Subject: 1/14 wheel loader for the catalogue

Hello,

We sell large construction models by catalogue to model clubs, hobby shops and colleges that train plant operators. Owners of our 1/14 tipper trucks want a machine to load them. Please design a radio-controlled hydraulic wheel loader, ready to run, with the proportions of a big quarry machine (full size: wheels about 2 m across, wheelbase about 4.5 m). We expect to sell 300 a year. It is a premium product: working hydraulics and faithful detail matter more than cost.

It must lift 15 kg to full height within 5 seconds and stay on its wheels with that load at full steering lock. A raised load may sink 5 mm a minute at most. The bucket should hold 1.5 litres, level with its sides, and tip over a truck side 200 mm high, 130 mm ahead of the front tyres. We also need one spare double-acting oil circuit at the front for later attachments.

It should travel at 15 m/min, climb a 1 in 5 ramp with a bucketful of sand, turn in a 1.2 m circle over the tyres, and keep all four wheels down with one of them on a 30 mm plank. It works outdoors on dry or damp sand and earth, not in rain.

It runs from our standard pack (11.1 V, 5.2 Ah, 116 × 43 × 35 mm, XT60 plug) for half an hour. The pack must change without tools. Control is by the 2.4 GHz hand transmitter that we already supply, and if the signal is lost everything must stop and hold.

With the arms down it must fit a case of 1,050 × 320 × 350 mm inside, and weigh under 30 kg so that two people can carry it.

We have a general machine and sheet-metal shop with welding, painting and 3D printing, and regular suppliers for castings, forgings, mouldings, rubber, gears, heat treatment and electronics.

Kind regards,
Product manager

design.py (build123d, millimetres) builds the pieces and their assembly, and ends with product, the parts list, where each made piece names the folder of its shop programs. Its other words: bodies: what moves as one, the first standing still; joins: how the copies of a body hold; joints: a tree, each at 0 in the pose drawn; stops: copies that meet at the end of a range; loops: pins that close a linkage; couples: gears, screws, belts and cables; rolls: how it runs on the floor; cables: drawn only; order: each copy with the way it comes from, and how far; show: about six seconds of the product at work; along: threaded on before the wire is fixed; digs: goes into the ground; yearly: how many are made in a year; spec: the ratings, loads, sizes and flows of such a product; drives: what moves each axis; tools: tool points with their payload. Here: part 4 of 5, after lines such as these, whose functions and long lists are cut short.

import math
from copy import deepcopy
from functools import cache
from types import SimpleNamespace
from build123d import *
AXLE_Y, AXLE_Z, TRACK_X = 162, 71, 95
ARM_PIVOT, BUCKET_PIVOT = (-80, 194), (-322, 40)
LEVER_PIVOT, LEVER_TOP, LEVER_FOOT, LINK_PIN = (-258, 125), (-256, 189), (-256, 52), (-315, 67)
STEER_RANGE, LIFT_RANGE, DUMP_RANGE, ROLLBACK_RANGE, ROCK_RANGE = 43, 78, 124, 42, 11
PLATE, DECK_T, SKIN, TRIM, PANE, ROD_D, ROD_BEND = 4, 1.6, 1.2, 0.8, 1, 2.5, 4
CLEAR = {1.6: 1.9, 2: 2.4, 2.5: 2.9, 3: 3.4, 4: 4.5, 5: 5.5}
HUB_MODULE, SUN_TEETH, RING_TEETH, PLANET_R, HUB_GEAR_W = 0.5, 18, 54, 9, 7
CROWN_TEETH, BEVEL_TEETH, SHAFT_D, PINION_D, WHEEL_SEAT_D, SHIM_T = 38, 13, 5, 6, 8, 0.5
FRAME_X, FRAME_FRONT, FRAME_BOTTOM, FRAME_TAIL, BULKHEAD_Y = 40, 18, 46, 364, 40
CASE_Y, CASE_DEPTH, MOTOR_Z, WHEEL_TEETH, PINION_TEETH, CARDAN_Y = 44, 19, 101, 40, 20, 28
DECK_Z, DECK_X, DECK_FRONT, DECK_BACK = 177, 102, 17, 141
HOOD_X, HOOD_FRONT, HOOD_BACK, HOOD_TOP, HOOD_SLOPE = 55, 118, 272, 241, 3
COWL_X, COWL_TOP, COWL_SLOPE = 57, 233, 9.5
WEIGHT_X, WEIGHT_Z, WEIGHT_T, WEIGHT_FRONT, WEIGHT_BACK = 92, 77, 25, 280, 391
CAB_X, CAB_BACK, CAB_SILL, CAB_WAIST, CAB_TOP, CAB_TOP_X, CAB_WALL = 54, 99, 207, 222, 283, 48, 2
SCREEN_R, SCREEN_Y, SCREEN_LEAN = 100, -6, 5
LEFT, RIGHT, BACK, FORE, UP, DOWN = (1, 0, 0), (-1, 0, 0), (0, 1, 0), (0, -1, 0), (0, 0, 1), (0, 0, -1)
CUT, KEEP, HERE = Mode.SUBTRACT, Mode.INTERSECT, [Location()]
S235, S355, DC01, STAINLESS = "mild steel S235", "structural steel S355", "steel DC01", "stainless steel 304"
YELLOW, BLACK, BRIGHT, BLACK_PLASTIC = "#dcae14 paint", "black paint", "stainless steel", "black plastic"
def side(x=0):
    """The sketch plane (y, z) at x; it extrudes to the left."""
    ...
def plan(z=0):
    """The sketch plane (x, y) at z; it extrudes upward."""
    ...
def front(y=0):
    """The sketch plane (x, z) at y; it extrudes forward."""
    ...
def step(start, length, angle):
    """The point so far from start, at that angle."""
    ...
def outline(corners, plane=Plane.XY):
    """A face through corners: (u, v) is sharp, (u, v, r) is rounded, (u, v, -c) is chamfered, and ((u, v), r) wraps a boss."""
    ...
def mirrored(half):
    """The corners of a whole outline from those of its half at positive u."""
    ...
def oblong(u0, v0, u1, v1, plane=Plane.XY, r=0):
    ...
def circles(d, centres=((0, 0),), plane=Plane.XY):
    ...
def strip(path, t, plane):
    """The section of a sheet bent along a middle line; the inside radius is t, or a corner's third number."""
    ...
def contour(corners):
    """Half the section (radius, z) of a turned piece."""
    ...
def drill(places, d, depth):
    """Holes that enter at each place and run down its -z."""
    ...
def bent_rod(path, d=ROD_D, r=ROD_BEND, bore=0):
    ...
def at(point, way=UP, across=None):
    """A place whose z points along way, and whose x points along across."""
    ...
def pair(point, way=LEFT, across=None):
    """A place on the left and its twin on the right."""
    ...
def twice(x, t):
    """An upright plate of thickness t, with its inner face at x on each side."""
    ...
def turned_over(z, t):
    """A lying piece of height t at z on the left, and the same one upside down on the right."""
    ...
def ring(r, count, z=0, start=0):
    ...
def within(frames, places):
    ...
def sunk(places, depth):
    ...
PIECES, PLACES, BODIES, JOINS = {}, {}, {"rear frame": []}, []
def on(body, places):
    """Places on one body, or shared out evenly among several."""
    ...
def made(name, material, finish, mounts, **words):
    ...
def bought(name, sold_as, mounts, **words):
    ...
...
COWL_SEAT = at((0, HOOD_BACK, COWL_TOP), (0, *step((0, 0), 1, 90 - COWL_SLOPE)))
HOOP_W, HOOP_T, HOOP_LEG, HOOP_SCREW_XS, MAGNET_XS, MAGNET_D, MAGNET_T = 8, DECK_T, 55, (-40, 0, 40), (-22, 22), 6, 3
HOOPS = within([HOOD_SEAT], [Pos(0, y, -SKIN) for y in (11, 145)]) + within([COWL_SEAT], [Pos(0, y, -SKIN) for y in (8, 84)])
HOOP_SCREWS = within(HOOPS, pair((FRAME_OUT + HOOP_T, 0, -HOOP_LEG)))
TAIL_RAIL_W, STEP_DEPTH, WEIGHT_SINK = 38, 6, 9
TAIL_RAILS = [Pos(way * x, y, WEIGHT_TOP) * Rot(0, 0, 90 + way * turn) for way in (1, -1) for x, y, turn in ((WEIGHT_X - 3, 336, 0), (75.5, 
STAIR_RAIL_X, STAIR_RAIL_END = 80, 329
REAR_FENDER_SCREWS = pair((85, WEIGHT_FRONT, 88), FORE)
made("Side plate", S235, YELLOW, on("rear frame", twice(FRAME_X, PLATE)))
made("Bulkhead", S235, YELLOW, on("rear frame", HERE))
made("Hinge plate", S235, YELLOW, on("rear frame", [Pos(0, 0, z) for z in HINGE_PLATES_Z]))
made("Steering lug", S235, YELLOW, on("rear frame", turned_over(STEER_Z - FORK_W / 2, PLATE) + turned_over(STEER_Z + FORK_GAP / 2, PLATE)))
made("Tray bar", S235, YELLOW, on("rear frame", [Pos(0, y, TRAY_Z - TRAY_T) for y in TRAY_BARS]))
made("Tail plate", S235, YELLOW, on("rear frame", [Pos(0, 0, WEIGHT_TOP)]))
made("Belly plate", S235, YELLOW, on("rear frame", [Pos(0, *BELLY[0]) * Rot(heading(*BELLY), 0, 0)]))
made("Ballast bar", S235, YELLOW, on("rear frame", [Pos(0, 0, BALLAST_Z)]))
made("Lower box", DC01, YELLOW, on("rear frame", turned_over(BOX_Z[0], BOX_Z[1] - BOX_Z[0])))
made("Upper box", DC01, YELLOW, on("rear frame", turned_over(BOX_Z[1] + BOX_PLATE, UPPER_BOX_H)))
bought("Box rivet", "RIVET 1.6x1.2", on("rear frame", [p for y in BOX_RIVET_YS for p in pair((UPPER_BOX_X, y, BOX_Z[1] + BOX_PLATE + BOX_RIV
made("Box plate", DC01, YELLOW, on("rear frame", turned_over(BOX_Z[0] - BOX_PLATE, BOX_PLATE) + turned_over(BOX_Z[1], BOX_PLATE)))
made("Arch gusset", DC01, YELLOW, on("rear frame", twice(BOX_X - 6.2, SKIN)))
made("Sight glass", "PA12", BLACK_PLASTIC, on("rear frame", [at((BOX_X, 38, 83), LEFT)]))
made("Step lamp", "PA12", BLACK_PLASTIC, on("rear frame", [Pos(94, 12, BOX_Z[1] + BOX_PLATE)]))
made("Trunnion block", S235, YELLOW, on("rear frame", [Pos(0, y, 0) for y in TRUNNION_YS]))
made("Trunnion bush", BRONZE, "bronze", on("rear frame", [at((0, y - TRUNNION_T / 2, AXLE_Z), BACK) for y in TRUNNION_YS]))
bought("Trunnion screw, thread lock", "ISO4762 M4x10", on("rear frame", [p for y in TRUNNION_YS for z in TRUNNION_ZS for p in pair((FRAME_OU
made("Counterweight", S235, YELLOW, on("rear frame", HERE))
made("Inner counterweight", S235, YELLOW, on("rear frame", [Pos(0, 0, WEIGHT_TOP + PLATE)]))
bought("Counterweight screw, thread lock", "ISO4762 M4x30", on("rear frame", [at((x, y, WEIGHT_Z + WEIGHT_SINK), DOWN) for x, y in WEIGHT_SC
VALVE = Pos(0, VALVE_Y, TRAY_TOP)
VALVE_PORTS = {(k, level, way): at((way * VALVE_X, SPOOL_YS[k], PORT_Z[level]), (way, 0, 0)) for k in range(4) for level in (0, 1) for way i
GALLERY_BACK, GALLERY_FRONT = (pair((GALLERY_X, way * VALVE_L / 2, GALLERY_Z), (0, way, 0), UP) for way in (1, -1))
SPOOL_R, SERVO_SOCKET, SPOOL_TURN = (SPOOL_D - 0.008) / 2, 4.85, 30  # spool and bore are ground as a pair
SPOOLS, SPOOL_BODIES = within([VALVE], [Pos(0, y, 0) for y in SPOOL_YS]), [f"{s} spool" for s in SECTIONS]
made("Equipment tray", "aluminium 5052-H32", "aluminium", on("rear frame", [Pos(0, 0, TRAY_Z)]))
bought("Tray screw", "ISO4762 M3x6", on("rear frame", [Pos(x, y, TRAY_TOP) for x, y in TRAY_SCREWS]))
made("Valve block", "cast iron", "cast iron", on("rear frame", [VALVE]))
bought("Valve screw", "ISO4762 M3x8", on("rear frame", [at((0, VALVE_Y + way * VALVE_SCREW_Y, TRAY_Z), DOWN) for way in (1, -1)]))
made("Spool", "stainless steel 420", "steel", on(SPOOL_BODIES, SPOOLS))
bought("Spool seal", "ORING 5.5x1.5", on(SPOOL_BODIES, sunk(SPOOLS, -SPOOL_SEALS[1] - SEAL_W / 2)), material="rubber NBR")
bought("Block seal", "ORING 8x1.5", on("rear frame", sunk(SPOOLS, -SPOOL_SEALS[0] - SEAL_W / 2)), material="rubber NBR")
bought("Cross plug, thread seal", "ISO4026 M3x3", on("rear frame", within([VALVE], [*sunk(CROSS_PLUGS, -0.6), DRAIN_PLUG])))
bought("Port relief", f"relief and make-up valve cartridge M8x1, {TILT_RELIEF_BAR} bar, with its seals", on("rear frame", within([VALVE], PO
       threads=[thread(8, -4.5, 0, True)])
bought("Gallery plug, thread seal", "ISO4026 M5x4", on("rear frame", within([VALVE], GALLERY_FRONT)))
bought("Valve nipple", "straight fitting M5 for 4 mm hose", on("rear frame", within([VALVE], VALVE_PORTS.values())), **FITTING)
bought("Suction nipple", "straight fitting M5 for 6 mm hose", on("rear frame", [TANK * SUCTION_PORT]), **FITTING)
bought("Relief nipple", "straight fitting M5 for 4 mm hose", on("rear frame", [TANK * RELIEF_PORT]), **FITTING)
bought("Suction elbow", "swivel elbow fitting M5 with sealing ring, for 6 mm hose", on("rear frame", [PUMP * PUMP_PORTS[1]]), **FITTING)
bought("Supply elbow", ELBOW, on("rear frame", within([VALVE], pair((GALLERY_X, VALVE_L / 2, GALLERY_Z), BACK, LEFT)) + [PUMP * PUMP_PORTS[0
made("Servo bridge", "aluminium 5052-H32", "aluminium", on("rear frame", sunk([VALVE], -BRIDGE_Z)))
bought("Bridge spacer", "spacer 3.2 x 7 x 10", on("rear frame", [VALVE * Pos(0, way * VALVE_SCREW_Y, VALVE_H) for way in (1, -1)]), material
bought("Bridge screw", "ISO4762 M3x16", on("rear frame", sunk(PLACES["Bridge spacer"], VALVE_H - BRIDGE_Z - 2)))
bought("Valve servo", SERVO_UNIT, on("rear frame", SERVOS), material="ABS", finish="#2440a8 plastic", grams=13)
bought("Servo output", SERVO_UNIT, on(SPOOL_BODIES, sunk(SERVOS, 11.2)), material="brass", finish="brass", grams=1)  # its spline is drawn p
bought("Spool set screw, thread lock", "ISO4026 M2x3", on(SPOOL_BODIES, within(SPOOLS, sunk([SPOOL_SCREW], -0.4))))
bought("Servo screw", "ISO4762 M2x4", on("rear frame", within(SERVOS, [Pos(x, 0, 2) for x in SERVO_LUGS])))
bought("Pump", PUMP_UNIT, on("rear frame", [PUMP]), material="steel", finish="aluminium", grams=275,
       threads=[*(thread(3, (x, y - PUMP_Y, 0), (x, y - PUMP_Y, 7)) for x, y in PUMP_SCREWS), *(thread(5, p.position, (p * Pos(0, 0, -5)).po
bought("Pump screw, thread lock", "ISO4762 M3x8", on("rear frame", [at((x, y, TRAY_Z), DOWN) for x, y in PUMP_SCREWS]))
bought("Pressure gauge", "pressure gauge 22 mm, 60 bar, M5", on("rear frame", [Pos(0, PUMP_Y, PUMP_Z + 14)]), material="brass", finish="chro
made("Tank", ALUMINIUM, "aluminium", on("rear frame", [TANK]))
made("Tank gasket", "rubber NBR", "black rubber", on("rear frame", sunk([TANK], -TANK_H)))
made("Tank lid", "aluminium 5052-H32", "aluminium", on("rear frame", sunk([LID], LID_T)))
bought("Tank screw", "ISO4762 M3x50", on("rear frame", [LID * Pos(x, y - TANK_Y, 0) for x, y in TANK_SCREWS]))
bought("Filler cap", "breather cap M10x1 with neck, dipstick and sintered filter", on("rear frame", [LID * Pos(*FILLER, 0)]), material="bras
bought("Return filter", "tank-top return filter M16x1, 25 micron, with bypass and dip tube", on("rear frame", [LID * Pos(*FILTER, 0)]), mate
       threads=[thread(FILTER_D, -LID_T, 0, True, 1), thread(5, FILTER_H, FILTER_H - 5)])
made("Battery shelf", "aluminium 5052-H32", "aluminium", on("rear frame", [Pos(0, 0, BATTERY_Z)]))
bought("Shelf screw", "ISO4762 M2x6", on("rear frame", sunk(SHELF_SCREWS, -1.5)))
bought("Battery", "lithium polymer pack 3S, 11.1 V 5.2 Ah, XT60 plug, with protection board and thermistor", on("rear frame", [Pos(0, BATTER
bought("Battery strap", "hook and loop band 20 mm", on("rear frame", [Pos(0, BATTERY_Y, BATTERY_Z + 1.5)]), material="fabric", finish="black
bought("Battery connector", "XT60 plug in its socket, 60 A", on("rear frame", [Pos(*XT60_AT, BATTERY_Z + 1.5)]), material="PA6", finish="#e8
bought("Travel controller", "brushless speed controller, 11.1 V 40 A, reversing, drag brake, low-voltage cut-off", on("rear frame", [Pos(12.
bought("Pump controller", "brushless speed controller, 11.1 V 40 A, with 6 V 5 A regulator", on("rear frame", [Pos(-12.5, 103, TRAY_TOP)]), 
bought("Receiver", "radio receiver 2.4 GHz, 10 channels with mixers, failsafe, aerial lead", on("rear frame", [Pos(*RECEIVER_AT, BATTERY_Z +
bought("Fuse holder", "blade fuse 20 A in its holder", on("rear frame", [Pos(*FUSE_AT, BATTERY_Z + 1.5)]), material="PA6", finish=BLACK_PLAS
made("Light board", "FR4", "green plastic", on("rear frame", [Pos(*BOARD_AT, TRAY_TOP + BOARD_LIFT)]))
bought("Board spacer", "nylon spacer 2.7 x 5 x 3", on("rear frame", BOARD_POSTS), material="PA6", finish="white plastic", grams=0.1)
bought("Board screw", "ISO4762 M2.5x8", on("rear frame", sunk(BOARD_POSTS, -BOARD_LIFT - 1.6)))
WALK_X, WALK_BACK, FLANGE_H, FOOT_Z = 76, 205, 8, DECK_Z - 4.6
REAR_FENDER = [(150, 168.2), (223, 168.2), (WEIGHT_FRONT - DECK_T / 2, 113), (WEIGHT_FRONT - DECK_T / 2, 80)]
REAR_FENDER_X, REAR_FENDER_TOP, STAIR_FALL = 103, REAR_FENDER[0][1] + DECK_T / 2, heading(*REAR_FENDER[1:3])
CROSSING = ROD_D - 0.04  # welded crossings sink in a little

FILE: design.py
POST_X, TOP_RAIL_Z, MID_RAIL_Z = DECK_X + SKIN + ROD_D / 2, 233, 204
RAIL_X = POST_X - CROSSING
POST_YS, SHORT_POST_Y, CORNER_POST = (37, 77, 108), 135, (60.5, DECK_FRONT - SKIN - ROD_D / 2)
STAIR_POST_YS, BRACE_AT = (170, 210), 52
SIDE_FEET = [p for y in (*POST_YS, SHORT_POST_Y) for p in pair((DECK_X, y, FOOT_Z), LEFT, FORE)]
FRONT_FEET = pair((CORNER_POST[0], DECK_FRONT, FOOT_Z), FORE, LEFT)
FENDER_FEET = [p for y in STAIR_POST_YS for p in pair((STAIR_RAIL_X, y, REAR_FENDER_TOP), UP, LEFT)]
BRACE_FEET = pair((STAIR_RAIL_X, *step(step(REAR_FENDER[1], BRACE_AT, STAIR_FALL), DECK_T / 2, STAIR_FALL + 90)), (0, *step((0, 0), 1, STAIR_FALL + 90)), LEFT)
FOOT_SCREW, CAB_WIRE_HOLE = [Pos(3.6, 0, 0)], (30, 90)
DECK_RIVETS = [p for x in (75, 85) for p in pair((x, DECK_FRONT, FOOT_Z - 1), FORE)]


@cache
def make_deck():
    middle, low = DECK_Z - DECK_T / 2, DECK_Z - FLANGE_H
    edge, lip = DECK_X - DECK_T / 2, DECK_FRONT + DECK_T / 2
    with BuildPart() as deck:
        extrude(strip([(edge, low), (edge, middle), (-edge, middle), (-edge, low)], DECK_T, front(DECK_BACK)), DECK_BACK - DECK_FRONT - 4)
        extrude(oblong(3 - CAB_X, DECK_FRONT, CAB_X - 3, DECK_FRONT + 4, plan(DECK_UNDER)), DECK_T)
        for x in (CAB_X + 1, 3.5 - DECK_X):
            extrude(strip([(lip, low), (lip, middle), (DECK_FRONT + 4, middle)], DECK_T, side(x)), DECK_X - CAB_X - 4.5)
        extrude(oblong(-50, HOOD_FRONT + 1.5, 50, DECK_BACK, plan(DECK_UNDER)), DECK_T, mode=CUT)
        extrude(circles(CLEAR[2], [tuple(p.position)[:2] for p in CAB_SCREWS + DECK_SCREWS], plan(DECK_UNDER)), DECK_T, mode=CUT)
        extrude(oblong(-36, 45, 36, 97, plan(DECK_UNDER), 2), DECK_T, mode=CUT)  # hatch under the cab for the light board and the controllers
        drill(within(SIDE_FEET + FRONT_FEET, FOOT_SCREW), 1.6, DECK_T)
        drill(DECK_RIVETS, 1.7, DECK_T)
    return deck.part


@cache
def make_walkway():
    with BuildPart() as walkway:
        extrude(oblong(HOOD_X + 1.5, DECK_BACK, WALK_X, WALK_BACK), DECK_T)
    return walkway.part


@cache
def make_stringer():
    with BuildPart() as stringer:
        extrude(outline([(DECK_BACK + 1, DECK_UNDER), (WALK_BACK + 8, DECK_UNDER), (223, REAR_FENDER_TOP + 1), (WEIGHT_FRONT - 0.3, 115), (WEIGHT_FRONT - 0.3, 82), (262, 92), (240, 125, 30), (205, 160, 30), (DECK_BACK + 1, 163)], side()), SKIN)
    return stringer.part


@cache
def make_stair_tread():
    with BuildPart() as tread:
        extrude(oblong(COWL_X + 1.5, -7, WALK_X - SKIN, 7), SKIN)
    return tread.part


@cache
def make_left_rear_fender():
    with BuildPart() as fender:
        extrude(strip(REAR_FENDER, DECK_T, side(WALK_X)), REAR_FENDER_X - WALK_X)
        drill(within(FENDER_FEET[::2] + BRACE_FEET[:1], FOOT_SCREW), 1.6, DECK_T)
        drill(sunk(REAR_FENDER_SCREWS[:1], -DECK_T), CLEAR[2.5], DECK_T)
    return fender.part


def other_hand(piece):
    with BuildPart() as twin:
        mirror(piece, Plane.YZ)
    return twin.part


make_right_rear_fender = cache(lambda: other_hand(make_left_rear_fender()))


@cache
def make_rail_foot():
    with BuildPart() as foot:
        extrude(oblong(-2.2, -2.6, 6.2, 2.6, r=1), SKIN)
        drill(sunk(FOOT_SCREW, -SKIN), CLEAR[1.6], SKIN)
    return foot.part


@cache
def make_kick_strip():
    x, y = DECK_X + SKIN / 2, DECK_FRONT - SKIN / 2
    with BuildPart() as kick:
        extrude(strip([(CORNER_POST[0] - 2, y), (x, y), (x, DECK_BACK)], SKIN, plan()), 6)
    return kick.part


BRACE_FOOT = tuple(sunk(BRACE_FEET, -SKIN)[0].position)[1:]
BRACE_KNEE = step(BRACE_FOOT, 8, STAIR_FALL + 90)
STAIR_TOP = [(STAIR_POST_YS[0], REAR_FENDER_TOP + SKIN), (STAIR_POST_YS[0], 230), (235, 230), (295, 183), (STAIR_RAIL_END, 149), (STAIR_RAIL_END, WEIGHT_TOP - 5)]
STAIR_MID = [(STAIR_POST_YS[0] - 2, 196), (232, 196), (296, 146), (STAIR_RAIL_END + 2, 114)]
FRONT_RAIL_Y, RAIL_GAP = CORNER_POST[1] + CROSSING, TOP_RAIL_Z - MID_RAIL_Z
FRONT_RAIL = [(CORNER_POST[0], FRONT_RAIL_Y), (RAIL_X, FRONT_RAIL_Y), (RAIL_X, POST_YS[0])]
upright = lambda path: [(0, y, z) for y, z in path]
RODS = {  # the middle lines of the bent and straight rods
    "Rail post": upright([(0, FOOT_Z - 2), (0, TOP_RAIL_Z + 2)]),
    "Short post": upright([(0, FOOT_Z - 2), (0, MID_RAIL_Z + 2)]),
    "Side rail": upright([(DECK_BACK + 4, TOP_RAIL_Z), (43, TOP_RAIL_Z), (43, MID_RAIL_Z), (DECK_BACK - 2, MID_RAIL_Z)]),
    "Front rail": [(CORNER_POST[0], FRONT_RAIL_Y, 0.5), *((x, y, RAIL_GAP / 2) for x, y in FRONT_RAIL), *((x, y, -RAIL_GAP / 2) for x, y in FRONT_RAIL[::-1]), (CORNER_POST[0], FRONT_RAIL_Y, -0.5)],
    "Mirror post": [(0, 0, FOOT_Z - 2), (0, 0, 264), (30, 0, 264)],
    "Stair rail": upright(STAIR_TOP),
    "Stair mid rail": upright(STAIR_MID),
    "Stair post": upright([(STAIR_POST_YS[1], REAR_FENDER_TOP + SKIN), (STAIR_POST_YS[1], STAIR_TOP[1][1] - ROD_D / 2)]),
    "Stair brace": upright([BRACE_FOOT, BRACE_KNEE, (BRACE_KNEE[0], 172)]),
    "Tail rail": [(-TAIL_RAIL_W / 2, 0, -5), (-TAIL_RAIL_W / 2, 0, 62), (TAIL_RAIL_W / 2, 0, 62), (TAIL_RAIL_W / 2, 0, -5)],
    "Tail bar": [(ROD_D / 2 - TAIL_RAIL_W / 2, 0, 27), (TAIL_RAIL_W / 2 - ROD_D / 2, 0, 27)],
}


@cache
def make_rail(name):
    return bent_rod(RODS[name])


def at_x(x, ys=(0,)):
    return [Pos(way * x, y, 0) for y in ys for way in (1, -1)]


made("Deck", DC01, YELLOW, on("rear frame", HERE))
made("Walkway", DC01, YELLOW, on("rear frame", turned_over(DECK_UNDER, DECK_T)))
bought("Deck rivet", "RIVET 1.6x1.6", on("rear frame", DECK_RIVETS), finish=YELLOW)
made("Stringer", DC01, YELLOW, on("rear frame", twice(WALK_X - SKIN, SKIN)))
made("Stair tread", DC01, YELLOW, on("rear frame", [Pos(0, y, 0) * p for y, z in ((219, 160), (235, 145), (251, 130), (267, 115)) for p in turned_over(z, SKIN)]))
made("Left rear fender", DC01, YELLOW, on("rear frame", HERE))
made("Right rear fender", DC01, YELLOW, on("rear frame", HERE))
bought("Deck screw", "ISO4762 M2x6", on("rear frame", sunk(DECK_SCREWS, -DECK_T)))
bought("Rear fender screw", "ISO7380 M2.5x6", on("rear frame", sunk(REAR_FENDER_SCREWS, -DECK_T)))
made("Rail foot", DC01, BLACK, on("rear frame", SIDE_FEET + FRONT_FEET + FENDER_FEET + BRACE_FEET))
bought("Rail screw", "ISO4762 M1.6x3", on("rear frame", sunk(within(PLACES["Rail foot"], FOOT_SCREW), -SKIN)))
made("Kick strip", DC01, BLACK, on("rear frame", turned_over(DECK_Z, 6)))
for rod_name, rod_places in {"Rail post": at_x(POST_X, POST_YS), "Short post": at_x(POST_X, [SHORT_POST_Y]), "Side rail": at_x(RAIL_X), "Front rail": turned_over(MID_RAIL_Z + RAIL_GAP / 2, 0),
                             "Mirror post": [Pos(*CORNER_POST, 0)], "Stair rail": at_x(STAIR_RAIL_X), "Stair mid rail": at_x(STAIR_RAIL_X - CROSSING), "Stair post": at_x(STAIR_RAIL_X), "Stair brace": at_x(STAIR_RAIL_X),
                             "Tail rail": TAIL_RAILS, "Tail bar": TAIL_RAILS}.items():
    made(rod_name, S235, BLACK, on("rear frame", rod_places))
made("Corner post", S235, BLACK, on("rear frame", [Pos(-CORNER_POST[0], CORNER_POST[1], 0)]), folder="rail_post")
join("weld", "Walkway", "Deck")
join("weld", "Stringer", "Walkway")
join("weld", "Stringer", copies("Left rear fender") + copies("Right rear fender"))
for k in (1, 3, 5, 7):
    join("weld", copies("Stair tread", k, k + 1), "Stringer")
CORNER_POSTS = copies("Mirror post") + copies("Corner post")
for part, base in (("Rail post", copies("Rail foot", *range(1, 7))), ("Short post", copies("Rail foot", 7, 8)), (CORNER_POSTS, copies("Rail foot", 9, 10)), ("Stair rail", copies("Rail foot", 11, 12)), ("Stair post", copies("Rail foot", 13, 14)),
                   ("Stair brace", copies("Rail foot", 15, 16)), ("Side rail", copies("Rail post", 3, 4)), ("Side rail", copies("Rail post", 5, 6)), ("Side rail", "Short post"), ("Kick strip", CORNER_POSTS), ("Kick strip", "Short post"),
                   ("Front rail", copies("Rail post", 1, 2)), ("Front rail", CORNER_POSTS),
                   ("Stair mid rail", "Stair rail"), ("Stair mid rail", "Stair brace"), ("Stair post", "Stair rail"), ("Tail bar", "Tail rail")):  # laser-welded in a fixture
    join("weld", part, base)
join("glue", "Tail rail", "Counterweight")

# ---------------------------------------------------------------- Hood and radiator cowl

HOOD_SCREWS, COWL_PEGS = (within(hoops, [Pos(x, 0, z) for x in HOOP_SCREW_XS]) for hoops, z in ((HOOPS[:2], SKIN), (HOOPS[2:], 0)))  # their heads locate the lid and the cowl
HOOD_MAGNETS, COWL_MAGNETS = (within(hoops, [Pos(x, 0, z) for x in MAGNET_XS]) for hoops, z in ((HOOPS[:2], SKIN), (HOOPS[2:], 0)))  # their upper faces
HATCH, PEG_HOLE, LID_FLANGE, LID_PLAY, STACK_HOLE = (-49, 17, 49, 139), 3.7, 7, 0.3, Pos(33, 131, 0)
LID_RIVETS, COWL_RIVETS = [Pos(x, 84, 0) for x in (-46, 0, 46)], within([COWL_SEAT], [Pos(x, y, 0) for x in (-50, 0, 50) for y in (48, 56)])
DOORS = {"Front door": [(141, 194), (204, 190), (204, 229), (141, 232)], "Rear door": [(207, 180), (207, 229), (263, 226), (263, 163), (232, 163)], "Cowl door": [(326, 150), (358, 146), (358, 205), (326, 210)]}
DOOR_HINGES, DOOR_HANDLES = [(142, 224), (142, 202), (262, 217), (262, 172)], [(HOOD_X, 183, 215), (HOOD_X, 217, 213), (COWL_X, 337, 180)]
SIDE_WINDOW, TOP_WINDOW = [(277, 150), (318, 135), (318, 217), (277, 224)], (-47, 17, 47, 38)
GRILLE_X, GRILLE_T, GRILLE_TOP = 59, 10, 217
TAIL_LAMPS = [(207, BACK), (188, LEFT), (176, BACK), (161, BACK)]
TAIL_LAMP_X, TAIL_LAMP_Y = 66, FRAME_TAIL + 6
SWITCH_SEAT = at((-24, FRAME_TAIL + GRILLE_T, 205), BACK)


def tail_lamp_seats(lamps=TAIL_LAMPS):
    return [p for z, way in lamps for p in pair((TAIL_LAMP_X + 3.5 * way[0], TAIL_LAMP_Y + 3.5 * way[1], z), way)]


def canopy(seat, x, depth, length):
    """A sheet bent down on both sides of a sloping top."""
    edge = x - SKIN / 2
    across = Plane(seat.position, x_dir=LEFT, z_dir=-Plane(seat).y_dir)
    extrude(strip([(edge, -depth), (edge, -SKIN / 2, 3), (-edge, -SKIN / 2, 3), (-edge, -depth)], SKIN, across.offset(10)), -length - 20)

@cache
def make_hoop():
    x = FRAME_OUT + HOOP_T / 2
    with BuildPart() as hoop:
        extrude(strip([(x, -HOOP_LEG - 4), (x, -HOOP_T / 2), (-x, -HOOP_T / 2), (-x, -HOOP_LEG - 4)], HOOP_T, front()), HOOP_W / 2, both=True)
        drill(pair((FRAME_OUT + HOOP_T, 0, -HOOP_LEG)), CLEAR[3], HOOP_T)
        drill([Pos(x, 0, 0) for x in HOOP_SCREW_XS], 1.6, HOOP_T)
        extrude(circles(MAGNET_D + 4.5, [(x, 0) for x in MAGNET_XS]), -HOOP_T)
        drill([Pos(x, 0, 0) for x in MAGNET_XS], MAGNET_D + 0.1, HOOP_T)
    return hoop.part


@cache
def make_hood():
    low = DECK_Z + 0.3
    with BuildPart() as hood:
        canopy(HOOD_SEAT, HOOD_X, 100, HOOD_BACK - HOOD_FRONT)
        extrude(outline([(HOOD_FRONT, low), (DECK_BACK + 1, low), (DECK_BACK + 1, 167), (205, 167), (228, 148), (HOOD_BACK - 0.4, 148), (HOOD_BACK - 0.4, 250), (HOOD_FRONT, 250)], side()), HOOD_X, both=True, mode=KEEP)
        drill(HOOD_SCREWS, CLEAR[1.6], SKIN)
        drill(HOOD_MAGNETS, MAGNET_D + 0.6, SKIN)
        extrude(oblong(*HATCH, Plane(HOOD_SEAT), 3), -SKIN, mode=CUT)
    return hood.part


@cache
def make_hood_lid():
    """It lifts off its magnets for the battery, its plug and the fuse; z = 0 is its top."""
    x, y, middle, length = HOOD_X + LID_PLAY + SKIN / 2, -LID_PLAY - SKIN / 2, -SKIN / 2, HOOD_BACK - HOOD_FRONT - 0.4
    with BuildPart() as lid:
        extrude(strip([(x, -LID_FLANGE), (x, middle), (-x, middle), (-x, -LID_FLANGE)], SKIN, front(length)), length - 2)
        extrude(strip([(y, -LID_FLANGE), (y, middle), (2, middle)], SKIN, side()), HOOD_X - 2, both=True)
        drill(within([HOOD_LID.inverse()], sunk(HOOD_SCREWS, -SKIN)), PEG_HOLE, SKIN)
        drill([STACK_HOLE], 7, SKIN)
        drill(within([STACK_HOLE], ring(10, 4, start=45)), 1.3, SKIN)
        drill(LID_RIVETS, 1.7, SKIN)
    return lid.part


@cache
def make_hood_front():
    x, top = HOOD_X - SKIN, HOOD_TOP - 2 * SKIN - 0.07
    with BuildPart() as wall:
        extrude(outline(mirrored([(x, DECK_Z + 0.3), (x, top, 3.05)]), front(HOOD_FRONT + SKIN)), SKIN)
        drill(pair((48, HOOD_FRONT, 230), FORE), 2.5, SKIN)
    return wall.part


@cache
def make_door(name):
    with BuildPart() as door:
        extrude(outline([(*corner, 1.5) for corner in DOORS[name]], side()), TRIM)
    return door.part


@cache
def make_door_hinge():
    with BuildPart() as hinge:
        extrude(outline(mirrored([(1.3, -5), (1.3, -2.5), (4, -2.5, 0.8), (4, 2.5, 0.8), (1.3, 2.5), (1.3, 5)])), SKIN)
    return hinge.part


@cache
def make_door_handle():
    with BuildPart() as handle:
        extrude(outline(mirrored([(1.3, -5), (1.3, 0), (5, 0), (5, 2.6, 0.8)])), 2)
    return handle.part


@cache
def make_cowl():
    """It lifts off its magnets for the oil filler and the filter."""
    with BuildPart() as cowl:
        canopy(COWL_SEAT, COWL_X, 150, FRAME_TAIL - HOOD_BACK + 20)
        extrude(outline([(HOOD_BACK, 148), (WEIGHT_FRONT, 112), (WEIGHT_FRONT, WEIGHT_TOP + 0.4), (FRAME_TAIL - 0.3, WEIGHT_TOP + 0.4), (FRAME_TAIL - 0.3, 250), (HOOD_BACK, 250)], side()), COWL_X, both=True, mode=KEEP)
        extrude(outline(SIDE_WINDOW, side()), COWL_X, both=True, mode=CUT)
        extrude(oblong(*TOP_WINDOW, Plane(COWL_SEAT)), -SKIN, mode=CUT)
        drill(sunk(COWL_PEGS, -SKIN), PEG_HOLE, SKIN)
        drill(COWL_RIVETS, 1.7, SKIN)
    return cowl.part


@cache
def make_side_grille():
    (y0, z0), (y1, z1), (_, z2), (_, z3) = SIDE_WINDOW
    with BuildPart() as grille:
        extrude(outline([(y0 - 2, z0 - 1.5), (y1 + 2, z1 - 3), (y1 + 2, z2 + 2), (y0 - 2, z3 + 2)], side()), SKIN)
        with BuildSketch(side()):
            with Locations(*(((y0 + y1) / 2, z) for z in range(153, 218, 4))):
                Rectangle(y1 - y0 - 2, 1.8, rotation=-COWL_SLOPE)
        extrude(amount=SKIN, mode=CUT)
    return grille.part


@cache
def make_top_grille():
    x0, y0, x1, y1 = TOP_WINDOW
    with BuildPart() as grille:
        extrude(oblong(x0 - 2, y0 - 2.5, x1 + 2, y1 + 2.5), SKIN)
        with BuildSketch():
            with Locations((0, (y0 + y1) / 2)), GridLocations(4, 0, 23, 1):
                Rectangle(1.6, y1 - y0 - 2)
        extrude(amount=SKIN, mode=CUT)
    return grille.part


@cache
def make_rear_grille():
    back, low = FRAME_TAIL + GRILLE_T, WEIGHT_TOP + 0.4
    with BuildPart() as grille:
        extrude(outline(mirrored([(GRILLE_X, low), (GRILLE_X, GRILLE_TOP + 1, 4)]), front(back)), GRILLE_T)
        extrude(oblong(-37, low + 4, 37, GRILLE_TOP - 4, front(back - 2)), GRILLE_T, mode=CUT)
        for way in (1, -1):
            extrude(oblong(way * 47, low + 4, way * 56, GRILLE_TOP - 4, front(back - 2)), GRILLE_T, mode=CUT)
        with BuildSketch(front(back)):
            with Locations((0, 152)), GridLocations(0, 6, 1, 14):
                Rectangle(70, 3)
        extrude(amount=2, mode=CUT)
        for z, _ in TAIL_LAMPS:
            for way in (1, -1):
                extrude(oblong(way * (TAIL_LAMP_X - 5), z - 4.5, way * (TAIL_LAMP_X + 5), z + 4.5, front(TAIL_LAMP_Y + 5), 1.5), 10)
                extrude(oblong(way * GRILLE_X, z - 2, way * TAIL_LAMP_X, z + 2, front(TAIL_LAMP_Y + 2)), 4)
        lamp_seat(tail_lamp_seats())
        drill([p for z, _ in TAIL_LAMPS for p in pair((TAIL_LAMP_X + 1, TAIL_LAMP_Y, z))], 2, 14)
        drill(sunk(GRILLE_SCREWS, -GRILLE_T), CLEAR[2], GRILLE_T)
        drill(sunk(GRILLE_SCREWS, -GRILLE_T), 4.4, GRILLE_T - 3)
        extrude(oblong(-9.6, -6.45, 9.6, 6.45, Plane(SWITCH_SEAT)), -2, mode=CUT)
    return grille.part


made("Hoop", DC01, YELLOW, on("rear frame", HOOPS))
bought("Hoop screw", "ISO7380 M3x5", on("rear frame", HOOP_SCREWS))
made("Hood", DC01, YELLOW, on("rear frame", HERE))
made("Hood front", DC01, YELLOW, on("rear frame", HERE))
made("Hood lid", DC01, YELLOW, on("rear frame", [HOOD_LID]))
bought("Magnet", "MAGNET 6x3", on("rear frame", sunk(HOOD_MAGNETS + COWL_MAGNETS, MAGNET_T)))
bought("Panel rivet", "RIVET 1.6x1.2", on("rear frame", within([HOOD_LID], LID_RIVETS) + COWL_RIVETS), finish=YELLOW)
made("Cowl", DC01, YELLOW, on("rear frame", HERE))
for door_name in DOORS:
    made(door_name, DC01, YELLOW, on("rear frame", twice(COWL_X if door_name == "Cowl door" else HOOD_X, TRIM)))
    join("weld", door_name, "Cowl" if door_name == "Cowl door" else "Hood")
made("Door hinge", STAINLESS, BRIGHT, on("rear frame", [p for y, z in DOOR_HINGES for p in pair((HOOD_X + TRIM, y + (3 if y < 200 else -3), z))]))
made("Door handle", STAINLESS, BRIGHT, on("rear frame", [at((way * (x + TRIM), y, z), (way, 0, 0), (0, way, 0)) for x, y, z in DOOR_HANDLES for way in (1, -1)]))
made("Side grille", "ABS", BLACK_PLASTIC, on("rear frame", twice(COWL_X, SKIN)))
made("Top grille", "ABS", BLACK_PLASTIC, on("rear frame", sunk([COWL_SEAT], 2 * SKIN)))
bought("Hood screw", "ISO4762 M1.6x3", on("rear frame", HOOD_SCREWS))
bought("Cowl peg, thread lock", "ISO4762 M1.6x3", on("rear frame", COWL_PEGS))
made("Rear grille", "PA12", BLACK_PLASTIC, on("rear frame", HERE))
bought("Grille screw", "ISO4762 M2x8", on("rear frame", sunk(GRILLE_SCREWS, -3)))
bought("Tail LED", mounts=on("rear frame", tail_lamp_seats()), **WHITE_LED)
bought("Main switch", "rocker switch 12 V 20 A, snap-in, 19.2 x 12.9 cut-out", on("rear frame", [SWITCH_SEAT]), material="PA6", finish=BLACK_PLASTIC, grams=4)
join("weld", "Hood front", "Hood")
join("glue", "Magnet", "Hoop")
join("magnet", "Magnet", copies("Hood lid") + copies("Cowl"))
for k, door_name in ((1, "Front door"), (3, "Front door"), (5, "Rear door"), (7, "Rear door")):
    join("glue", copies("Door hinge", k, k + 1), door_name)
for part, base in ((copies("Door handle", 1, 2), "Front door"), (copies("Door handle", 3, 4), "Rear door"), (copies("Door handle", 5, 6), "Cowl door"),
                   ("Side grille", "Cowl"), ("Top grille", "Cowl"), ("Tail LED", "Rear grille")):
    join("glue", part, base)
join("snap", "Main switch", "Rear grille")

# ---------------------------------------------------------------- Cab

CAB_SKIRT, CAB_FLOOR, ROOF_H, ROOF_BACK = 163, DECK_Z + CAB_WALL, 9, 108
SCREEN = at((0, SCREEN_Y, CAB_SILL), (0, *step((0, 0), 1, 90 - SCREEN_LEAN)))  # the foot of the windscreen's middle, +z up its slope
CAB_SIDE = at((CAB_X, 0, CAB_WAIST), (CAB_TOP - CAB_WAIST, 0, CAB_X - CAB_TOP_X))  # on the left wall above the waist: u along y, v up
SIDE_WINDOWS, REAR_WINDOW = [(30, 1, 70, 52), (75, 14, 90, 52)], (-41, 228, 41, 272)
ROOF_SCREWS = [p for y in (18, 92) for p in pair((CAB_TOP_X - 6, y, CAB_TOP), UP)]
WORK_LAMPS = [(59, 285), (55, 269), (67, 269)]
BEACON_Y, WIPER_FOOT, MIRROR_T = 95, 203, 4.5
LAMP_WIRE_HOLE = (21, 270)


def screen_face(inset):
    return circles(2 * (SCREEN_R - inset), [(0, SCREEN_R)], Plane(SCREEN))


def greenhouse(inset, low, high):
    with BuildPart() as upper:
        extrude(outline(mirrored([(CAB_X - inset, low), (CAB_X - inset, CAB_WAIST), (CAB_X - inset - (CAB_X - CAB_TOP_X) * (high - CAB_WAIST) / (CAB_TOP - CAB_WAIST), high)]), front(CAB_BACK - inset)), 120)
        extrude(screen_face(PANE + inset), 100, both=True, mode=KEEP)
    return upper.part


def tub(inset, low, high):
    rings = [(27, -13, low), (53, 9, low), (27, -13, 180), (53, 9, 180), (12, SCREEN_Y - 1, high), (36, -0.5, high), (CAB_X, 8.5, high), (CAB_X, 14, low)]
    corners = [(x - inset * (0.4 if y < 0 else 1), y + inset * 1.15, z) for x, y, z in rings] + [(CAB_X - inset, CAB_BACK - inset, z) for z in (low, high)]
    with BuildPart() as lower:
        ConvexPolyhedron([(way * x, y, z) for x, y, z in corners for way in (1, -1)])
    return lower.part


@cache
def make_cab():
    with BuildPart() as cab:
        add(tub(0, CAB_SKIRT, CAB_SILL))
        add(greenhouse(0, CAB_SILL, CAB_TOP))
        add(tub(CAB_WALL, CAB_SKIRT - 1, CAB_SILL - CAB_WALL), mode=CUT)
        add(greenhouse(CAB_WALL, CAB_SILL - 3, CAB_TOP + 1), mode=CUT)
        extrude(outline(mirrored([(26.5, -12), (52.5, 10), (52.5, CAB_BACK - 1)]), plan(DECK_Z)), CAB_WALL)
        extrude(oblong(-CAB_X, DECK_FRONT - 1, CAB_X, CAB_BACK, plan(DECK_Z)), -20, mode=CUT)
        extrude(outline(mirrored([(48, CAB_SILL + 3, 2), (39.5, CAB_TOP - 4, 2)]), front(16)), 30, mode=CUT)
        extrude(oblong(*REAR_WINDOW, front(CAB_BACK), 3), CAB_WALL, mode=CUT)
        for way in (1, -1):
            wall = Plane(CAB_SIDE) if way > 0 else Plane((-CAB_X, 0, CAB_WAIST), x_dir=BACK, z_dir=(CAB_TOP - CAB_WAIST, 0, CAB_TOP_X - CAB_X))
            for window in SIDE_WINDOWS:
                extrude(oblong(*window, wall, 2), 2.5, both=True, mode=CUT)
            for seam in ((26, CAB_FLOOR + 1, 26.7, CAB_WAIST), (72, CAB_FLOOR + 1, 72.7, CAB_WAIST)):
                extrude(oblong(*seam, side(way * CAB_X)), -way * 0.5, mode=CUT)
            extrude(oblong(58, 211, 68, 214, side(way * CAB_X), 1), way * 1.6)
            extrude(oblong(way * (CAB_TOP_X - 3), CAB_TOP - 8, way * (CAB_TOP_X + 3), CAB_TOP - 1, front(CAB_BACK + 6), 1), 6)  # a dummy lamp under the roof's corner
        for place in ROOF_SCREWS:
            x, y, _ = place.position
            extrude(oblong(x - math.copysign(3, x), y - 5.5, math.copysign(CAB_TOP_X - 1, x), y + 5.5, plan(CAB_TOP)), -6)
        drill(ROOF_SCREWS, 1.7, 6)
        extrude(oblong(-4, WIPER_FOOT - 4, 4, WIPER_FOOT + 3, front(SCREEN_Y)), 3.5)
        for point, way in (((12, -13, 175), FORE), ((33.5, -7.5, 175), (11, -13, 0)), ((46.5, 3.5, 175), (11, -13, 0))):  # bolt heads on the skirt
            for place in pair(point, way, UP):
                extrude(circles(2.6, plane=Plane(place)), 0.9, both=True)
        drill(pair((CAB_X, *LAMP_WIRE_HOLE)), 3.5, 9)
        extrude(circles(CLEAR[2], [tuple(p.position)[:2] for p in CAB_SCREWS], plan(DECK_Z)), CAB_WALL, mode=CUT)
        extrude(circles(10, [CAB_WIRE_HOLE], plan(DECK_Z)), CAB_WALL, mode=CUT)
    return cab.part


@cache
def make_windscreen():
    height = (CAB_TOP - CAB_SILL - 0.5) / math.cos(math.radians(SCREEN_LEAN))
    with BuildPart() as screen:
        extrude(screen_face(0), height)
        extrude(screen_face(PANE), height, mode=CUT)
        loft([outline(mirrored([(0, SCREEN_R), step((0, SCREEN_R), 1.3 * SCREEN_R, half - 90)]), Plane(SCREEN).offset(z)) for z, half in ((2, 31), (height, 25.5))], ruled=True, mode=KEEP)
    return screen.part


@cache
def make_side_pane():
    with BuildPart() as pane:
        extrude(oblong(27, 0.3, 92.5, 54.5, r=2), PANE)
    return pane.part


@cache
def make_rear_pane():
    x0, z0, x1, z1 = REAR_WINDOW
    with BuildPart() as pane:
        extrude(oblong(x0 - 2.5, z0 - 3, x1 + 2.5, z1 + 3, r=2), PANE)
    return pane.part


@cache
def make_roof():
    def edge(inset, z):
        return outline(mirrored([(0, inset - 1, 150), (CAB_TOP_X + 1 - inset, 7 + inset, 6), (CAB_X - inset, ROOF_BACK - inset, 5)]), plan(z))

    with BuildPart() as roof:
        loft([edge(0, 0), edge(0, 4), edge(2.5, 7), edge(9, ROOF_H)], ruled=True)
        extrude(oblong(-36, 14, 36, 94, r=6), ROOF_H - 3, mode=CUT)
        for x0, x1 in ((-35, -27), (-21, -3), (3, 21), (27, 35)):
            extrude(oblong(x0, 20, x1, 78, plan(ROOF_H), 2), 0.6)
        extrude(oblong(-33, BEACON_Y - 7, 33, BEACON_Y + 3.5, plan(ROOF_H - 1), 1), 5)
        extrude(oblong(-31, ROOF_H + 0.3, 31, ROOF_H + 2.6, front(BEACON_Y - 4)), 4, mode=CUT)
        drill(sunk(ROOF_SCREWS, CAB_TOP - ROOF_H - 1), 2.5, ROOF_H + 1)
        drill(sunk(ROOF_SCREWS, CAB_TOP - ROOF_H - 1), 4.6, ROOF_H - 1)
        drill([Pos(0, BEACON_Y - 2, ROOF_H + 4)], 2.5, ROOF_H + 4)
    return roof.part


@cache
def make_beacon():
    with BuildPart() as beacon:
        revolve(contour([(0, 0), (6, 0), (6, 2), (5.4, 2), (5.2, 12, 2), (0, 12)]), Axis.Z)
    return beacon.part


WORK_LAMP_SEATS = [at((x, 8.5, z), FORE) for x, z in WORK_LAMPS]
BRACKET_Z, BRACKET_Y = 277, (7, 13)


@cache
def make_left_lamp_bracket():
    wall = lambda z: CAB_X - (CAB_X - CAB_TOP_X) * (z - CAB_WAIST) / (CAB_TOP - CAB_WAIST)
    with BuildPart() as bracket:
        extrude(oblong(51, BRACKET_Z - 1.2, 72, BRACKET_Z + 1.2, front(17)), 9)
        extrude(outline([(wall(274), 274), (52, 274), (52, 281), (wall(281), 281)], front(25)), 10)
        for x, z in WORK_LAMPS:
            extrude(oblong(x - 4.8, z - 4.3, x + 4.8, z + 4.3, front(BRACKET_Y[1]), 1.2), BRACKET_Y[1] - BRACKET_Y[0])
            extrude(oblong(x - 1.5, z, x + 1.5, BRACKET_Z, front(12.5)), 3)
        lamp_seat(WORK_LAMP_SEATS)
    return bracket.part


make_right_lamp_bracket = cache(lambda: other_hand(make_left_lamp_bracket()))


@cache
def make_mirror():
    """Its half-round seat is glued to a rod that runs along x behind it."""
    with BuildPart() as mirror_case:
        extrude(oblong(-8.5, -12, 8.5, 12, front(-ROD_D / 2), 2.5), MIRROR_T)
        extrude(oblong(-4, -3, 4, 3, front()), ROD_D / 2)
        extrude(circles(ROD_D + 0.05, plane=side()), 4, both=True, mode=CUT)
    return mirror_case.part


@cache
def make_mirror_clamp():
    with BuildPart() as clamp:
        extrude(oblong(-4, -1.5, 4, 1.5, r=0.6), SKIN)
    return clamp.part


@cache
def make_wiper_arm():
    with BuildPart() as arm:
        extrude(outline(mirrored([(3.2, -3, 1.5), (3.2, 44), (1.5, 50)])), TRIM)
        extrude(oblong(-0.9, 4, 0.9, 42), TRIM, mode=CUT)
    return arm.part


@cache
def make_wiper_blade():
    with BuildPart() as blade:
        extrude(outline(mirrored([(1.3, 42), (0.8, 77)])), 2)
    return blade.part


@cache
def make_seat():
    with BuildPart() as seat:
        extrude(oblong(-11, 46, 11, 72, r=2), 18)
        extrude(outline([(36, 18, 3), (76, 18, 3), (84, 62, 3), (77, 63, 3), (70, 27, 4), (36, 28, 4)], side()), 16, both=True)
        extrude(outline([(78, 61), (83, 61), (86, 76, 2), (79, 77, 2)], side()), 8, both=True)
        for x in (15, -24):
            extrude(outline([(44, 36, 1.5), (76, 36), (76, 30), (79, 30), (79, 41, 1.5), (44, 41, 1.5)], side(x)), 9)
        extrude(oblong(-8, 49, 8, 69, r=2), 24, mode=CUT)
    return seat.part


@cache
def make_console():
    """Dashboard, side console with its switch panel, and the control levers, on one floor."""
    with BuildPart() as console:
        extrude(outline([(-37, 84), (-26, 84), (-26, 28), (20, 28), (20, 8), (-20, 8), (-37, 26)]), 1.5)
        extrude(outline([(8, 0), (22, 0), (24, 28, 2), (16, 35, 4), (8, 33, 2)], side()), 20, both=True)
        extrude(outline([(26, 0), (84, 0), (84, 36, 2), (30, 36, 3), (26, 30)], side(-37)), 11)
        extrude(outline([(-37, 30), (-32, 30), (-33, 38), (-37, 49), (-39, 48)], front(76)), 48)
        for y in (36, 41, 46, 51):
            extrude(oblong(y, 39, y + 2, 45, side(-36)), 3)
        for y in (32, 38, 44):
            extrude(circles(2, [(-29, y)], plan(35)), 7)
        extrude(oblong(-17, 11, 17, 19), 28, mode=CUT)
        extrude(oblong(-35, 32, -28, 81), 32, mode=CUT)
    return console.part


WIPER = at((0, SCREEN_Y - 3.5, WIPER_FOOT), FORE)
made("Cab", "PA12", BLACK_PLASTIC, on("rear frame", HERE), inside="light grey plastic")
bought("Cab screw", "ISO4762 M2x8", on("rear frame", sunk(CAB_SCREWS, -DECK_T - CAB_WALL)))
made("Windscreen", "acrylic", "clear", on("rear frame", HERE))
made("Side pane", "acrylic", "clear", on("rear frame", [CAB_SIDE * Pos(0, 0, -CAB_WALL - PANE), at((-CAB_X, 0, CAB_WAIST), (CAB_TOP - CAB_WAIST, 0, CAB_TOP_X - CAB_X)) * Pos(0, 0, CAB_WALL)]))
made("Rear pane", "acrylic", "clear", on("rear frame", [at((0, CAB_BACK - CAB_WALL, 0), FORE)]))
made("Roof", "PA12", YELLOW, on("rear frame", [Pos(0, 0, CAB_TOP)]))
bought("Roof screw", "TAPPING 2.2x6.5", on("rear frame", sunk(ROOF_SCREWS, -2)))
bought("Beacon", "LED beacon lamp, amber, 2 V 20 mA", on("rear frame", [Pos(0, BEACON_Y - 2, CAB_TOP + ROOF_H + 4)]), material="PC", finish="#ffa010 plastic", grams=1.5)
bought("Cab LED", mounts=on("rear frame", [at((0, 55, CAB_TOP + ROOF_H - 3), DOWN)]), **WHITE_LED)
made("Left lamp bracket", "PA12", BLACK_PLASTIC, on("rear frame", HERE))
made("Right lamp bracket", "PA12", BLACK_PLASTIC, on("rear frame", HERE))
bought("Work LED", mounts=on("rear frame", [at((way * x, 8.5, z), FORE) for way in (1, -1) for x, z in WORK_LAMPS]), **WHITE_LED)
made("Mirror", "PA12", BLACK_PLASTIC, on("rear frame", [*(Pos(way * 71.5, FRONT_RAIL_Y, TOP_RAIL_Z) for way in (1, -1)), Pos(86, CORNER_POST[1], 264)]))

made("Mirror clamp", STAINLESS, BRIGHT, on("rear frame", within(PLACES["Mirror"], [at((0, -ROD_D / 2 - MIRROR_T, z), FORE) for z in (-6, 6)])))
made("Wiper arm", STAINLESS, BRIGHT, on("rear frame", [WIPER]))
made("Wiper blade", "acrylic", BLACK_PLASTIC, on("rear frame", sunk([WIPER], 2)))
made("Seat", "PA12", "#4a4a55 plastic", on("rear frame", [Pos(0, 0, CAB_FLOOR)]))
made("Console", "PA12", "#c9c9d6 plastic", on("rear frame", [Pos(0, 0, CAB_FLOOR)]))
for part in ("Windscreen", "Side pane", "Rear pane", "Left lamp bracket", "Right lamp bracket", "Wiper arm", "Seat", "Console"):
    join("glue", part, "Cab")
for part, base in (("Beacon", "Roof"), ("Cab LED", "Roof"), ("Work LED", copies("Left lamp bracket") + copies("Right lamp bracket")), ("Wiper blade", "Wiper arm"), ("Mirror clamp", "Mirror"),
                   ("Mirror", copies("Front rail") + copies("Mirror post"))):
    join("glue", part, base)

# ---------------------------------------------------------------- Joints and drives

def spot(place):
    return list(place.position)


def axis_of(place, local=UP):
    return [round(v, 6) for v in (place * Pos(*local)).position - place.position]


def hinge(name, base, point, axis, moves=None, **words):
    return {"name": name, "type": "hinge", "on": base, "moves": moves or name, "at": list(point), "axis": list(axis), **words}


def pinned(a, b, point, axis=LEFT):
    return {"between": [a, b], "at": list(point), "axis": list(axis)}


JOINTS = [  # "load" on steering and lift is the oil, which moves them through their cylinders and holds them behind the shut spools
    hinge("steering", "rear frame", (0, 0, AXLE_Z), UP, "front frame", range=[-STEER_RANGE, STEER_RANGE], holds_by="load"),
    hinge("lift", "front frame", (0, *ARM_PIVOT), RIGHT, "arms", range=[0, LIFT_RANGE], holds_by="load"),
    hinge("tilt", "arms", (0, *BUCKET_PIVOT), RIGHT, "bucket", range=[-DUMP_RANGE, ROLLBACK_RANGE], after={"lift": 50},
          holds_by=["Tilt piston seal-1", "Tilt barrel-1"]),  # the oil that this seal shuts in holds it, not the seal's friction
    hinge("lever", "arms", (0, *LEVER_PIVOT), RIGHT),
    hinge("link", "lever", (0, *LEVER_FOOT), RIGHT),
    hinge("axle rock", "rear frame", (0, AXLE_Y, AXLE_Z), BACK, "rear axle", range=[-ROCK_RANGE, ROCK_RANGE], holds_by="load"),  # free: uneven ground rocks it
    *(hinge(wheel, CARRIERS[k // 2], spot(ENDS[k] * Pos(0, 0, TRACK_X)), LEFT) for k, wheel in enumerate(WHEELS)),
    *(hinge(planet, WHEELS[k // 3], spot(PLACES["Planet gear"][k]), LEFT) for k, planet in enumerate(PLANETS)),
    *(hinge(diff, carrier, spot(axle), LEFT) for diff, carrier, axle in zip(DIFFS, CARRIERS, AXLES)),
    *(hinge(half, CARRIERS[k // 2], spot(ENDS[k] * Pos(0, 0, GEAR_X)), LEFT) for k, half in enumerate(HALVES)),
    *(hinge(name, base, (0, y, AXLE_Z), BACK) for name, base, y in zip(SHAFTS, ("front frame", "rear frame"), (-CARDAN_Y, CARDAN_Y))),
    hinge("motor", "rear frame", spot(MOTOR_AXIS * Pos(0, 0, SPUR_Y)), BACK),
    hinge("front cross", "front shaft", (0, -CARDAN_Y, AXLE_Z), LEFT),
    hinge("cardan sleeve", "front cross", (0, -CARDAN_Y, AXLE_Z), UP),
    hinge("rear cross", "rear shaft", (0, CARDAN_Y, AXLE_Z), LEFT),
    {"name": "cardan slider", "type": "slide", "on": "cardan sleeve", "moves": "cardan slider", "at": [0, 0, AXLE_Z], "axis": list(BACK), "range": [-5, 1]},
    *(hinge(body, "rear frame", spot(place), UP, range=[-SPOOL_TURN, SPOOL_TURN]) for body, place in zip(SPOOL_BODIES, SPOOLS)),
]
LOOPS = [pinned("link", "bucket", (0, *LINK_PIN)), *(pinned("cardan slider", "rear cross", (0, CARDAN_Y, AXLE_Z + dz), UP) for dz in (-4.4, 4.4))]
for c, driven in ((LIFT, "arms"), (TILT, "lever"), (STEER, "rear frame")):
    for name, place in zip(c.sides, c.places):
        pin = UP if c is STEER else LEFT
        stroke = [BARREL_FLOOR - c.piston_at, c.mouth - c.spigot - c.piston - c.piston_at]
        JOINTS += [hinge(f"{name} barrel", "front frame", spot(place), pin),
                   {"name": f"{name} rod", "type": "slide", "on": f"{name} barrel", "moves": f"{name} rod", "at": spot(place), "axis": axis_of(place), "range": stroke}]
        LOOPS.append(pinned(f"{name} rod", driven, spot(place * Pos(0, 0, c.length)), pin))

HUB_RATIO, BEVEL_RATIO, SPUR_RATIO = 1 + RING_TEETH / SUN_TEETH, CROWN_TEETH / BEVEL_TEETH, WHEEL_TEETH / PINION_TEETH


def couple(follows, drive, ratio, follower, driver, **words):
    return {"follows": follows, "drive": drive, "ratio": ratio, "between": [follower, driver], **words}


def push(c, bar):
    """Newtons on a cylinder's piston."""
    return round(math.pi * c.bore ** 2 / 4 * bar / 10)


COUPLES = [
    couple("rear shaft", "motor", -1 / SPUR_RATIO, "Transfer wheel-1", "Motor pinion-1"),
    *(couple(diff, name, -1 / BEVEL_RATIO, f"Differential-{k}", f"Bevel pinion-{k}", unit=True) for k, (diff, name) in enumerate(zip(DIFFS, SHAFTS), 1)),
    *(couple(half, DIFFS[k // 2], 1, f"Side gear-{k + 1}", f"Spider-{k // 2 + 1}", unit=True) for k, half in enumerate(HALVES)),  # straight ahead; in a bend the spider lets an axle's two turn apart
    *(couple(planet, HALVES[k // 3], (1 - HUB_RATIO) / HUB_RATIO, f"Planet gear-{k + 1}", f"Sun gear-{k // 3 + 1}") for k, planet in enumerate(PLANETS)),
    *(couple(wheel, PLANETS[3 * k], 1 / (1 - HUB_RATIO), f"Ring gear-{k + 1}", f"Planet gear-{3 * k + 1}") for k, wheel in enumerate(WHEELS)),  # the ring stands still; all three planets roll in it and turn the wheel
]
STOPS = [*({"joint": "axle rock", "at": way * ROCK_RANGE, "between": [f"Axle tube-{tube}", f"Side plate-{plate}"]} for way, tube, plate in ((1, 3, 2), (-1, 4, 1))),
         *({"joint": "tilt", "at": angle, "between": [f"{name} stop-1", "Arm-1"]} for angle, name in ((ROLLBACK_RANGE, "Rollback"), (-DUMP_RANGE, "Dump")))]


def oil_way(k, level, gallery):
    """Between a work port of spool k and the pressure (0) or return (1) gallery."""
    body, work_port = SPOOL_BODIES[k], VALVE_PORTS[k, level, 1 if k < 3 else -1]
    ends = spot(VALVE * GALLERY_BACK[gallery] * Pos(0, 0, -4)), spot(VALVE * work_port * Pos(0, 0, 7))
    return {"of": "oil", "bar": OIL_BAR, "in": ends[gallery], "out": ends[1 - gallery], "open": {body: SPOOL_TURN * (-1, 1)[level] * (1, -1)[gallery]}, "shut": {body: 0}, "bore": 1}


FLOWS = [oil_way(k, k % 2, k // 2) for k in range(4)]  # each of the four like spools has all four ways; one is listed for each
WORK_CYCLE = [(2400, 0, 0, 0, 1), (2400, 0, 8, 40, 0.7), (600, 0, 40, 12, 1), (600, 35, 76, -30, 1.2), (600, 35, 76, -120, 1), (0, 0, 0, 0, 1.5)]  # motor, steering, lift, tilt, seconds
DRIVES = [  # a cylinder is rated pushing; it pulls with a fifth (lift), a seventh (tilt) or a quarter (steering) less
    *({"joint": f"{name} rod", "by": [f"{c.name} barrel-{k}", f"{c.name} piston-{k}"], "rated": push(c, OIL_BAR - 5), "peak": push(c, OIL_BAR), "speed": speed}
      for c, speed in ((STEER, 30), (LIFT, 22), (TILT, 35)) for k, name in enumerate(c.sides, 1)),
    {"joint": "motor", "by": ["Travel motor-1", "Travel motor shaft-1"], "rated": 0.7, "peak": 1.5, "speed": 5760},
    *({"joint": body, "by": [f"Valve servo-{k}", f"Servo output-{k}"], "rated": 0.12, "peak": 0.35, "speed": 500} for k, body in enumerate(SPOOL_BODIES, 1)),
]

# ---------------------------------------------------------------- Order of assembly

def put(pieces, way=None, travel=25, **words):
    """Steps for a piece's copies, or for those named. They come from way: a direction, one mirrored for each side, or each copy's own z."""
    steps = {}
    for copy in copies(pieces) if isinstance(pieces, str) else pieces:
        if copy[0] == "@":
            toward = way
        else:
            name, number = copy.rsplit("-", 1)
            place = PLACES[name][int(number) - 1]
            toward = way(place, int(number)) if callable(way) else way or axis_of(place)
        steps.setdefault(tuple(toward), []).append(copy)
    return [{"put": some, "from": list(toward), "travel": travel, **words} for toward, some in steps.items()]


def below(place, _):
    return axis_of(place, DOWN)


def sideways(_, number):
    return LEFT if number % 2 else RIGHT


def own(local):
    return lambda place, _: axis_of(place, local)


def one_by_one(pieces, way=None, travel=25):
    return [s for copy in (copies(pieces) if isinstance(pieces, str) else pieces) for s in put([copy], way, travel)]


def group(name, first, *steps):
    return [{"group": name, "steps": [{"put": [first] if isinstance(first, str) else first}, *(s for some in steps for s in some)]}]


def unit(name, way, travel, **words):
    return put([f"@{name}"], way, travel, **words)


def share(name, k, parts):
    """The k-th of so many equal shares of a piece's copies."""
    count = len(PLACES[name]) // parts
    return copies(name)[k * count:(k + 1) * count]


def bearing(name, number, way=None, travel=25):
    return put([f"{name} {race} ring-{number}" for race in ("inner", "outer")], way, travel)


def pivot(*pins, flag_from=None):
    """Flag pins, their flags and the screws of both."""
    names = [copy for name in FLAG_PINS for copy in copies(name)]
    numbers = [names.index(pin) + 1 for pin in pins]
    return [*put(pins, travel=34), *put(copies("Pin flag", *numbers), flag_from, 12), *put(copies("Pin screw, thread lock", *numbers), travel=8),
            *put(copies("Flag screw", *(2 * k - j for k in numbers for j in (1, 0))), travel=8)]

def cylinder_steps(c, k, eye):
    name, way, n = c.sides[k], axis_of(c.places[k]), k + 1
    part = lambda piece: [f"{c.name} {piece}-{n}"]
    bush_number = {"Lift": n, "Tilt": 3}.get(c.name)
    end = put([f"Rod fork-{n}"]) if c is LIFT else [*put([f"Rod eye-{eye}"]), *put([f"Rod eye bush-{eye}"])]
    return [*group(f"{name} piston", part("piston"), put(part("piston seal")), put(part("rod"))),
            *group(f"{name} gland", part("gland"), put(part("gland seal"), below), put(part("rod seal")), put(part("wiper"))),
            *group(f"{name} cylinder", part("barrel"), put([f"Base bush-{bush_number}"]) if bush_number else [], put("Pipe clamp", below, 90) + put("Clamp sleeve", below, 10) if c is TILT else [],
                   unit(f"{name} piston", way, 95), unit(f"{name} gland", way, 70), put("Gland screw") + put("Bleed plug", travel=8) if c is TILT else [], end,
                   put(copies(f"{c.name} elbow", n, n + len(c.sides)), travel=10))]


def hub_steps(k):
    n, inward = k + 1, axis_of(ENDS[k], DOWN)
    return [*group(f"axle tube {n}", f"Axle tube-{n}", bearing("Sun bearing", n)),
            *group(f"half shaft {n}", f"Half shaft-{n}", put([f"Sun gear-{n}"])),
            *group(f"final drive {n}", f"Hub bell-{n}", bearing("Wheel bearing", 2 * n - 1, inward), put([f"Hub spacer-{n}"]), bearing("Wheel bearing", 2 * n), put([f"Planet carrier-{n}"], inward, 30),
                   put(share("Planet pin", k, 4), inward), put(share("Planet gear", k, 4), inward)),
            *group(f"wheel {n}", f"Tyre-{n}", put([f"Tyre foam-{n}"], travel=60), put([f"Rim-{n}"], travel=60), put([f"Valve guard-{n}"]))]


def axle_steps(a):
    n, nose = a + 1, axis_of(NOSES[a])
    steps = [unit(f"differential {n}", axis_of(ENDS[2 * a]), 40), unit(f"pinion {n}", nose, 30), put(share("Nose screw", a, 4)),
             put("Trunnion stub" if a else "Differential cover"), put(share("Nose screw", 2 + a, 4))]
    for k in (2 * a, 2 * a + 1):
        out, m = axis_of(ENDS[k]), k + 1
        steps += [unit(f"axle tube {m}", out, 25), put(share("Axle tube screw", k, 4), travel=12), unit(f"half shaft {m}", out, 90), put([f"Ring gear-{m}"]), unit(f"final drive {m}", out, 25),
                  put(share("Hub screw", k, 4)), put([f"Wheel hub-{m}"]), put([f"Hub washer-{m}"]), put([f"Hub centre screw, thread lock-{m}"]), put([f"Hub cover-{m}"]), put(share("Hub cover screw", k, 4))]
    if a:
        steps += [unit("front trunnion", FORE, 30), unit("rear trunnion", BACK, 30)]
    return [*hub_steps(2 * a), *hub_steps(2 * a + 1),
            *group(f"differential {n}", [f"Differential-{n}", f"Spider-{n}", *share("Side gear", a, 2)], put(share("Crown shim", a, 2)), bearing("Differential bearing", 2 * n - 1), bearing("Differential bearing", 2 * n)),
            *group(f"pinion shaft {n}", f"Bevel pinion-{n}", put([f"Pinion shim-{2 * n - 1}"], travel=35)),
            *group(f"pinion {n}", f"Pinion carrier-{n}", bearing("Pinion bearing", n, below), bearing("Nose bearing", n), unit(f"pinion shaft {n}", axis_of(NOSES[a], DOWN), 40), put([f"Pinion shim-{2 * n}"])),
            *group(f"axle {n}", f"Differential housing-{n}", *steps)]


def rail_steps(k):
    """One side's walkway rail, stair rail and tail rails, each welded in its fixture."""
    n, out, inward = k + 1, (LEFT, RIGHT)[k], (RIGHT, LEFT)[k]
    mine = lambda name, *firsts: copies(name, *(first + k for first in firsts or (1,)))
    return [*group(f"walkway rail {n}", mine("Kick strip"), put(mine("Rail post", 1, 3, 5) + mine("Short post"), out), put([CORNER_POSTS[k]], FORE), put(mine("Rail foot", 1, 3, 5, 7), inward),
                   put(mine("Rail foot", 9), BACK), put(mine("Side rail"), inward), put(mine("Front rail"), UP, 70), put(mine("Mirror") + copies("Mirror", 3)[k:], FORE)),
            *group(f"stair rail {n}", mine("Stair rail"), put(mine("Stair post") + mine("Stair brace"), out), put(mine("Stair mid rail"), inward), put(mine("Rail foot", 11, 13, 15), inward)),
            *(s for m in (2 * n - 1, 2 * n) for s in group(f"tail rail {m}", f"Tail rail-{m}", put([f"Tail bar-{m}"], below, 40)))]


def fender_steps(k):
    n = k + 1
    return [*group(f"headlamp {n}", f"Post foot-{n}", put([f"Lamp post-{n}"]), put([f"Post sleeve-{n}"], travel=45), put([f"Headlamp housing-{n}"]), put(share("Headlamp LED", k, 2) + [f"Marker LED-{n}"])),
            *group(f"fender {n}", f"Front fender-{n}", put([f"Fender bracket-{n}", f"Fender gusset-{n}"], (0, -1, -1)), put([f"Fender grommet-{n}"], travel=6), put([f"Mud flap-{n}"]), put(share("Flap screw", k, 2)),
                   unit(f"headlamp {n}", UP, 20), put(share("Post screw", k, 2), travel=8))]


CARDAN_PARTS = [copy for part in ("yoke", "cross", "sleeve", "slider") for copy in copies(f"Cardan {part}")]
FRONT_JOINT = ["Front pinion yoke-1", "Front joint cross-1", "Front shaft yoke-1"]
REAR_JOINT = ["Rear pinion yoke-1", *copies("Rear joint cross"), "Joint centre-1", "Output yoke-1"]
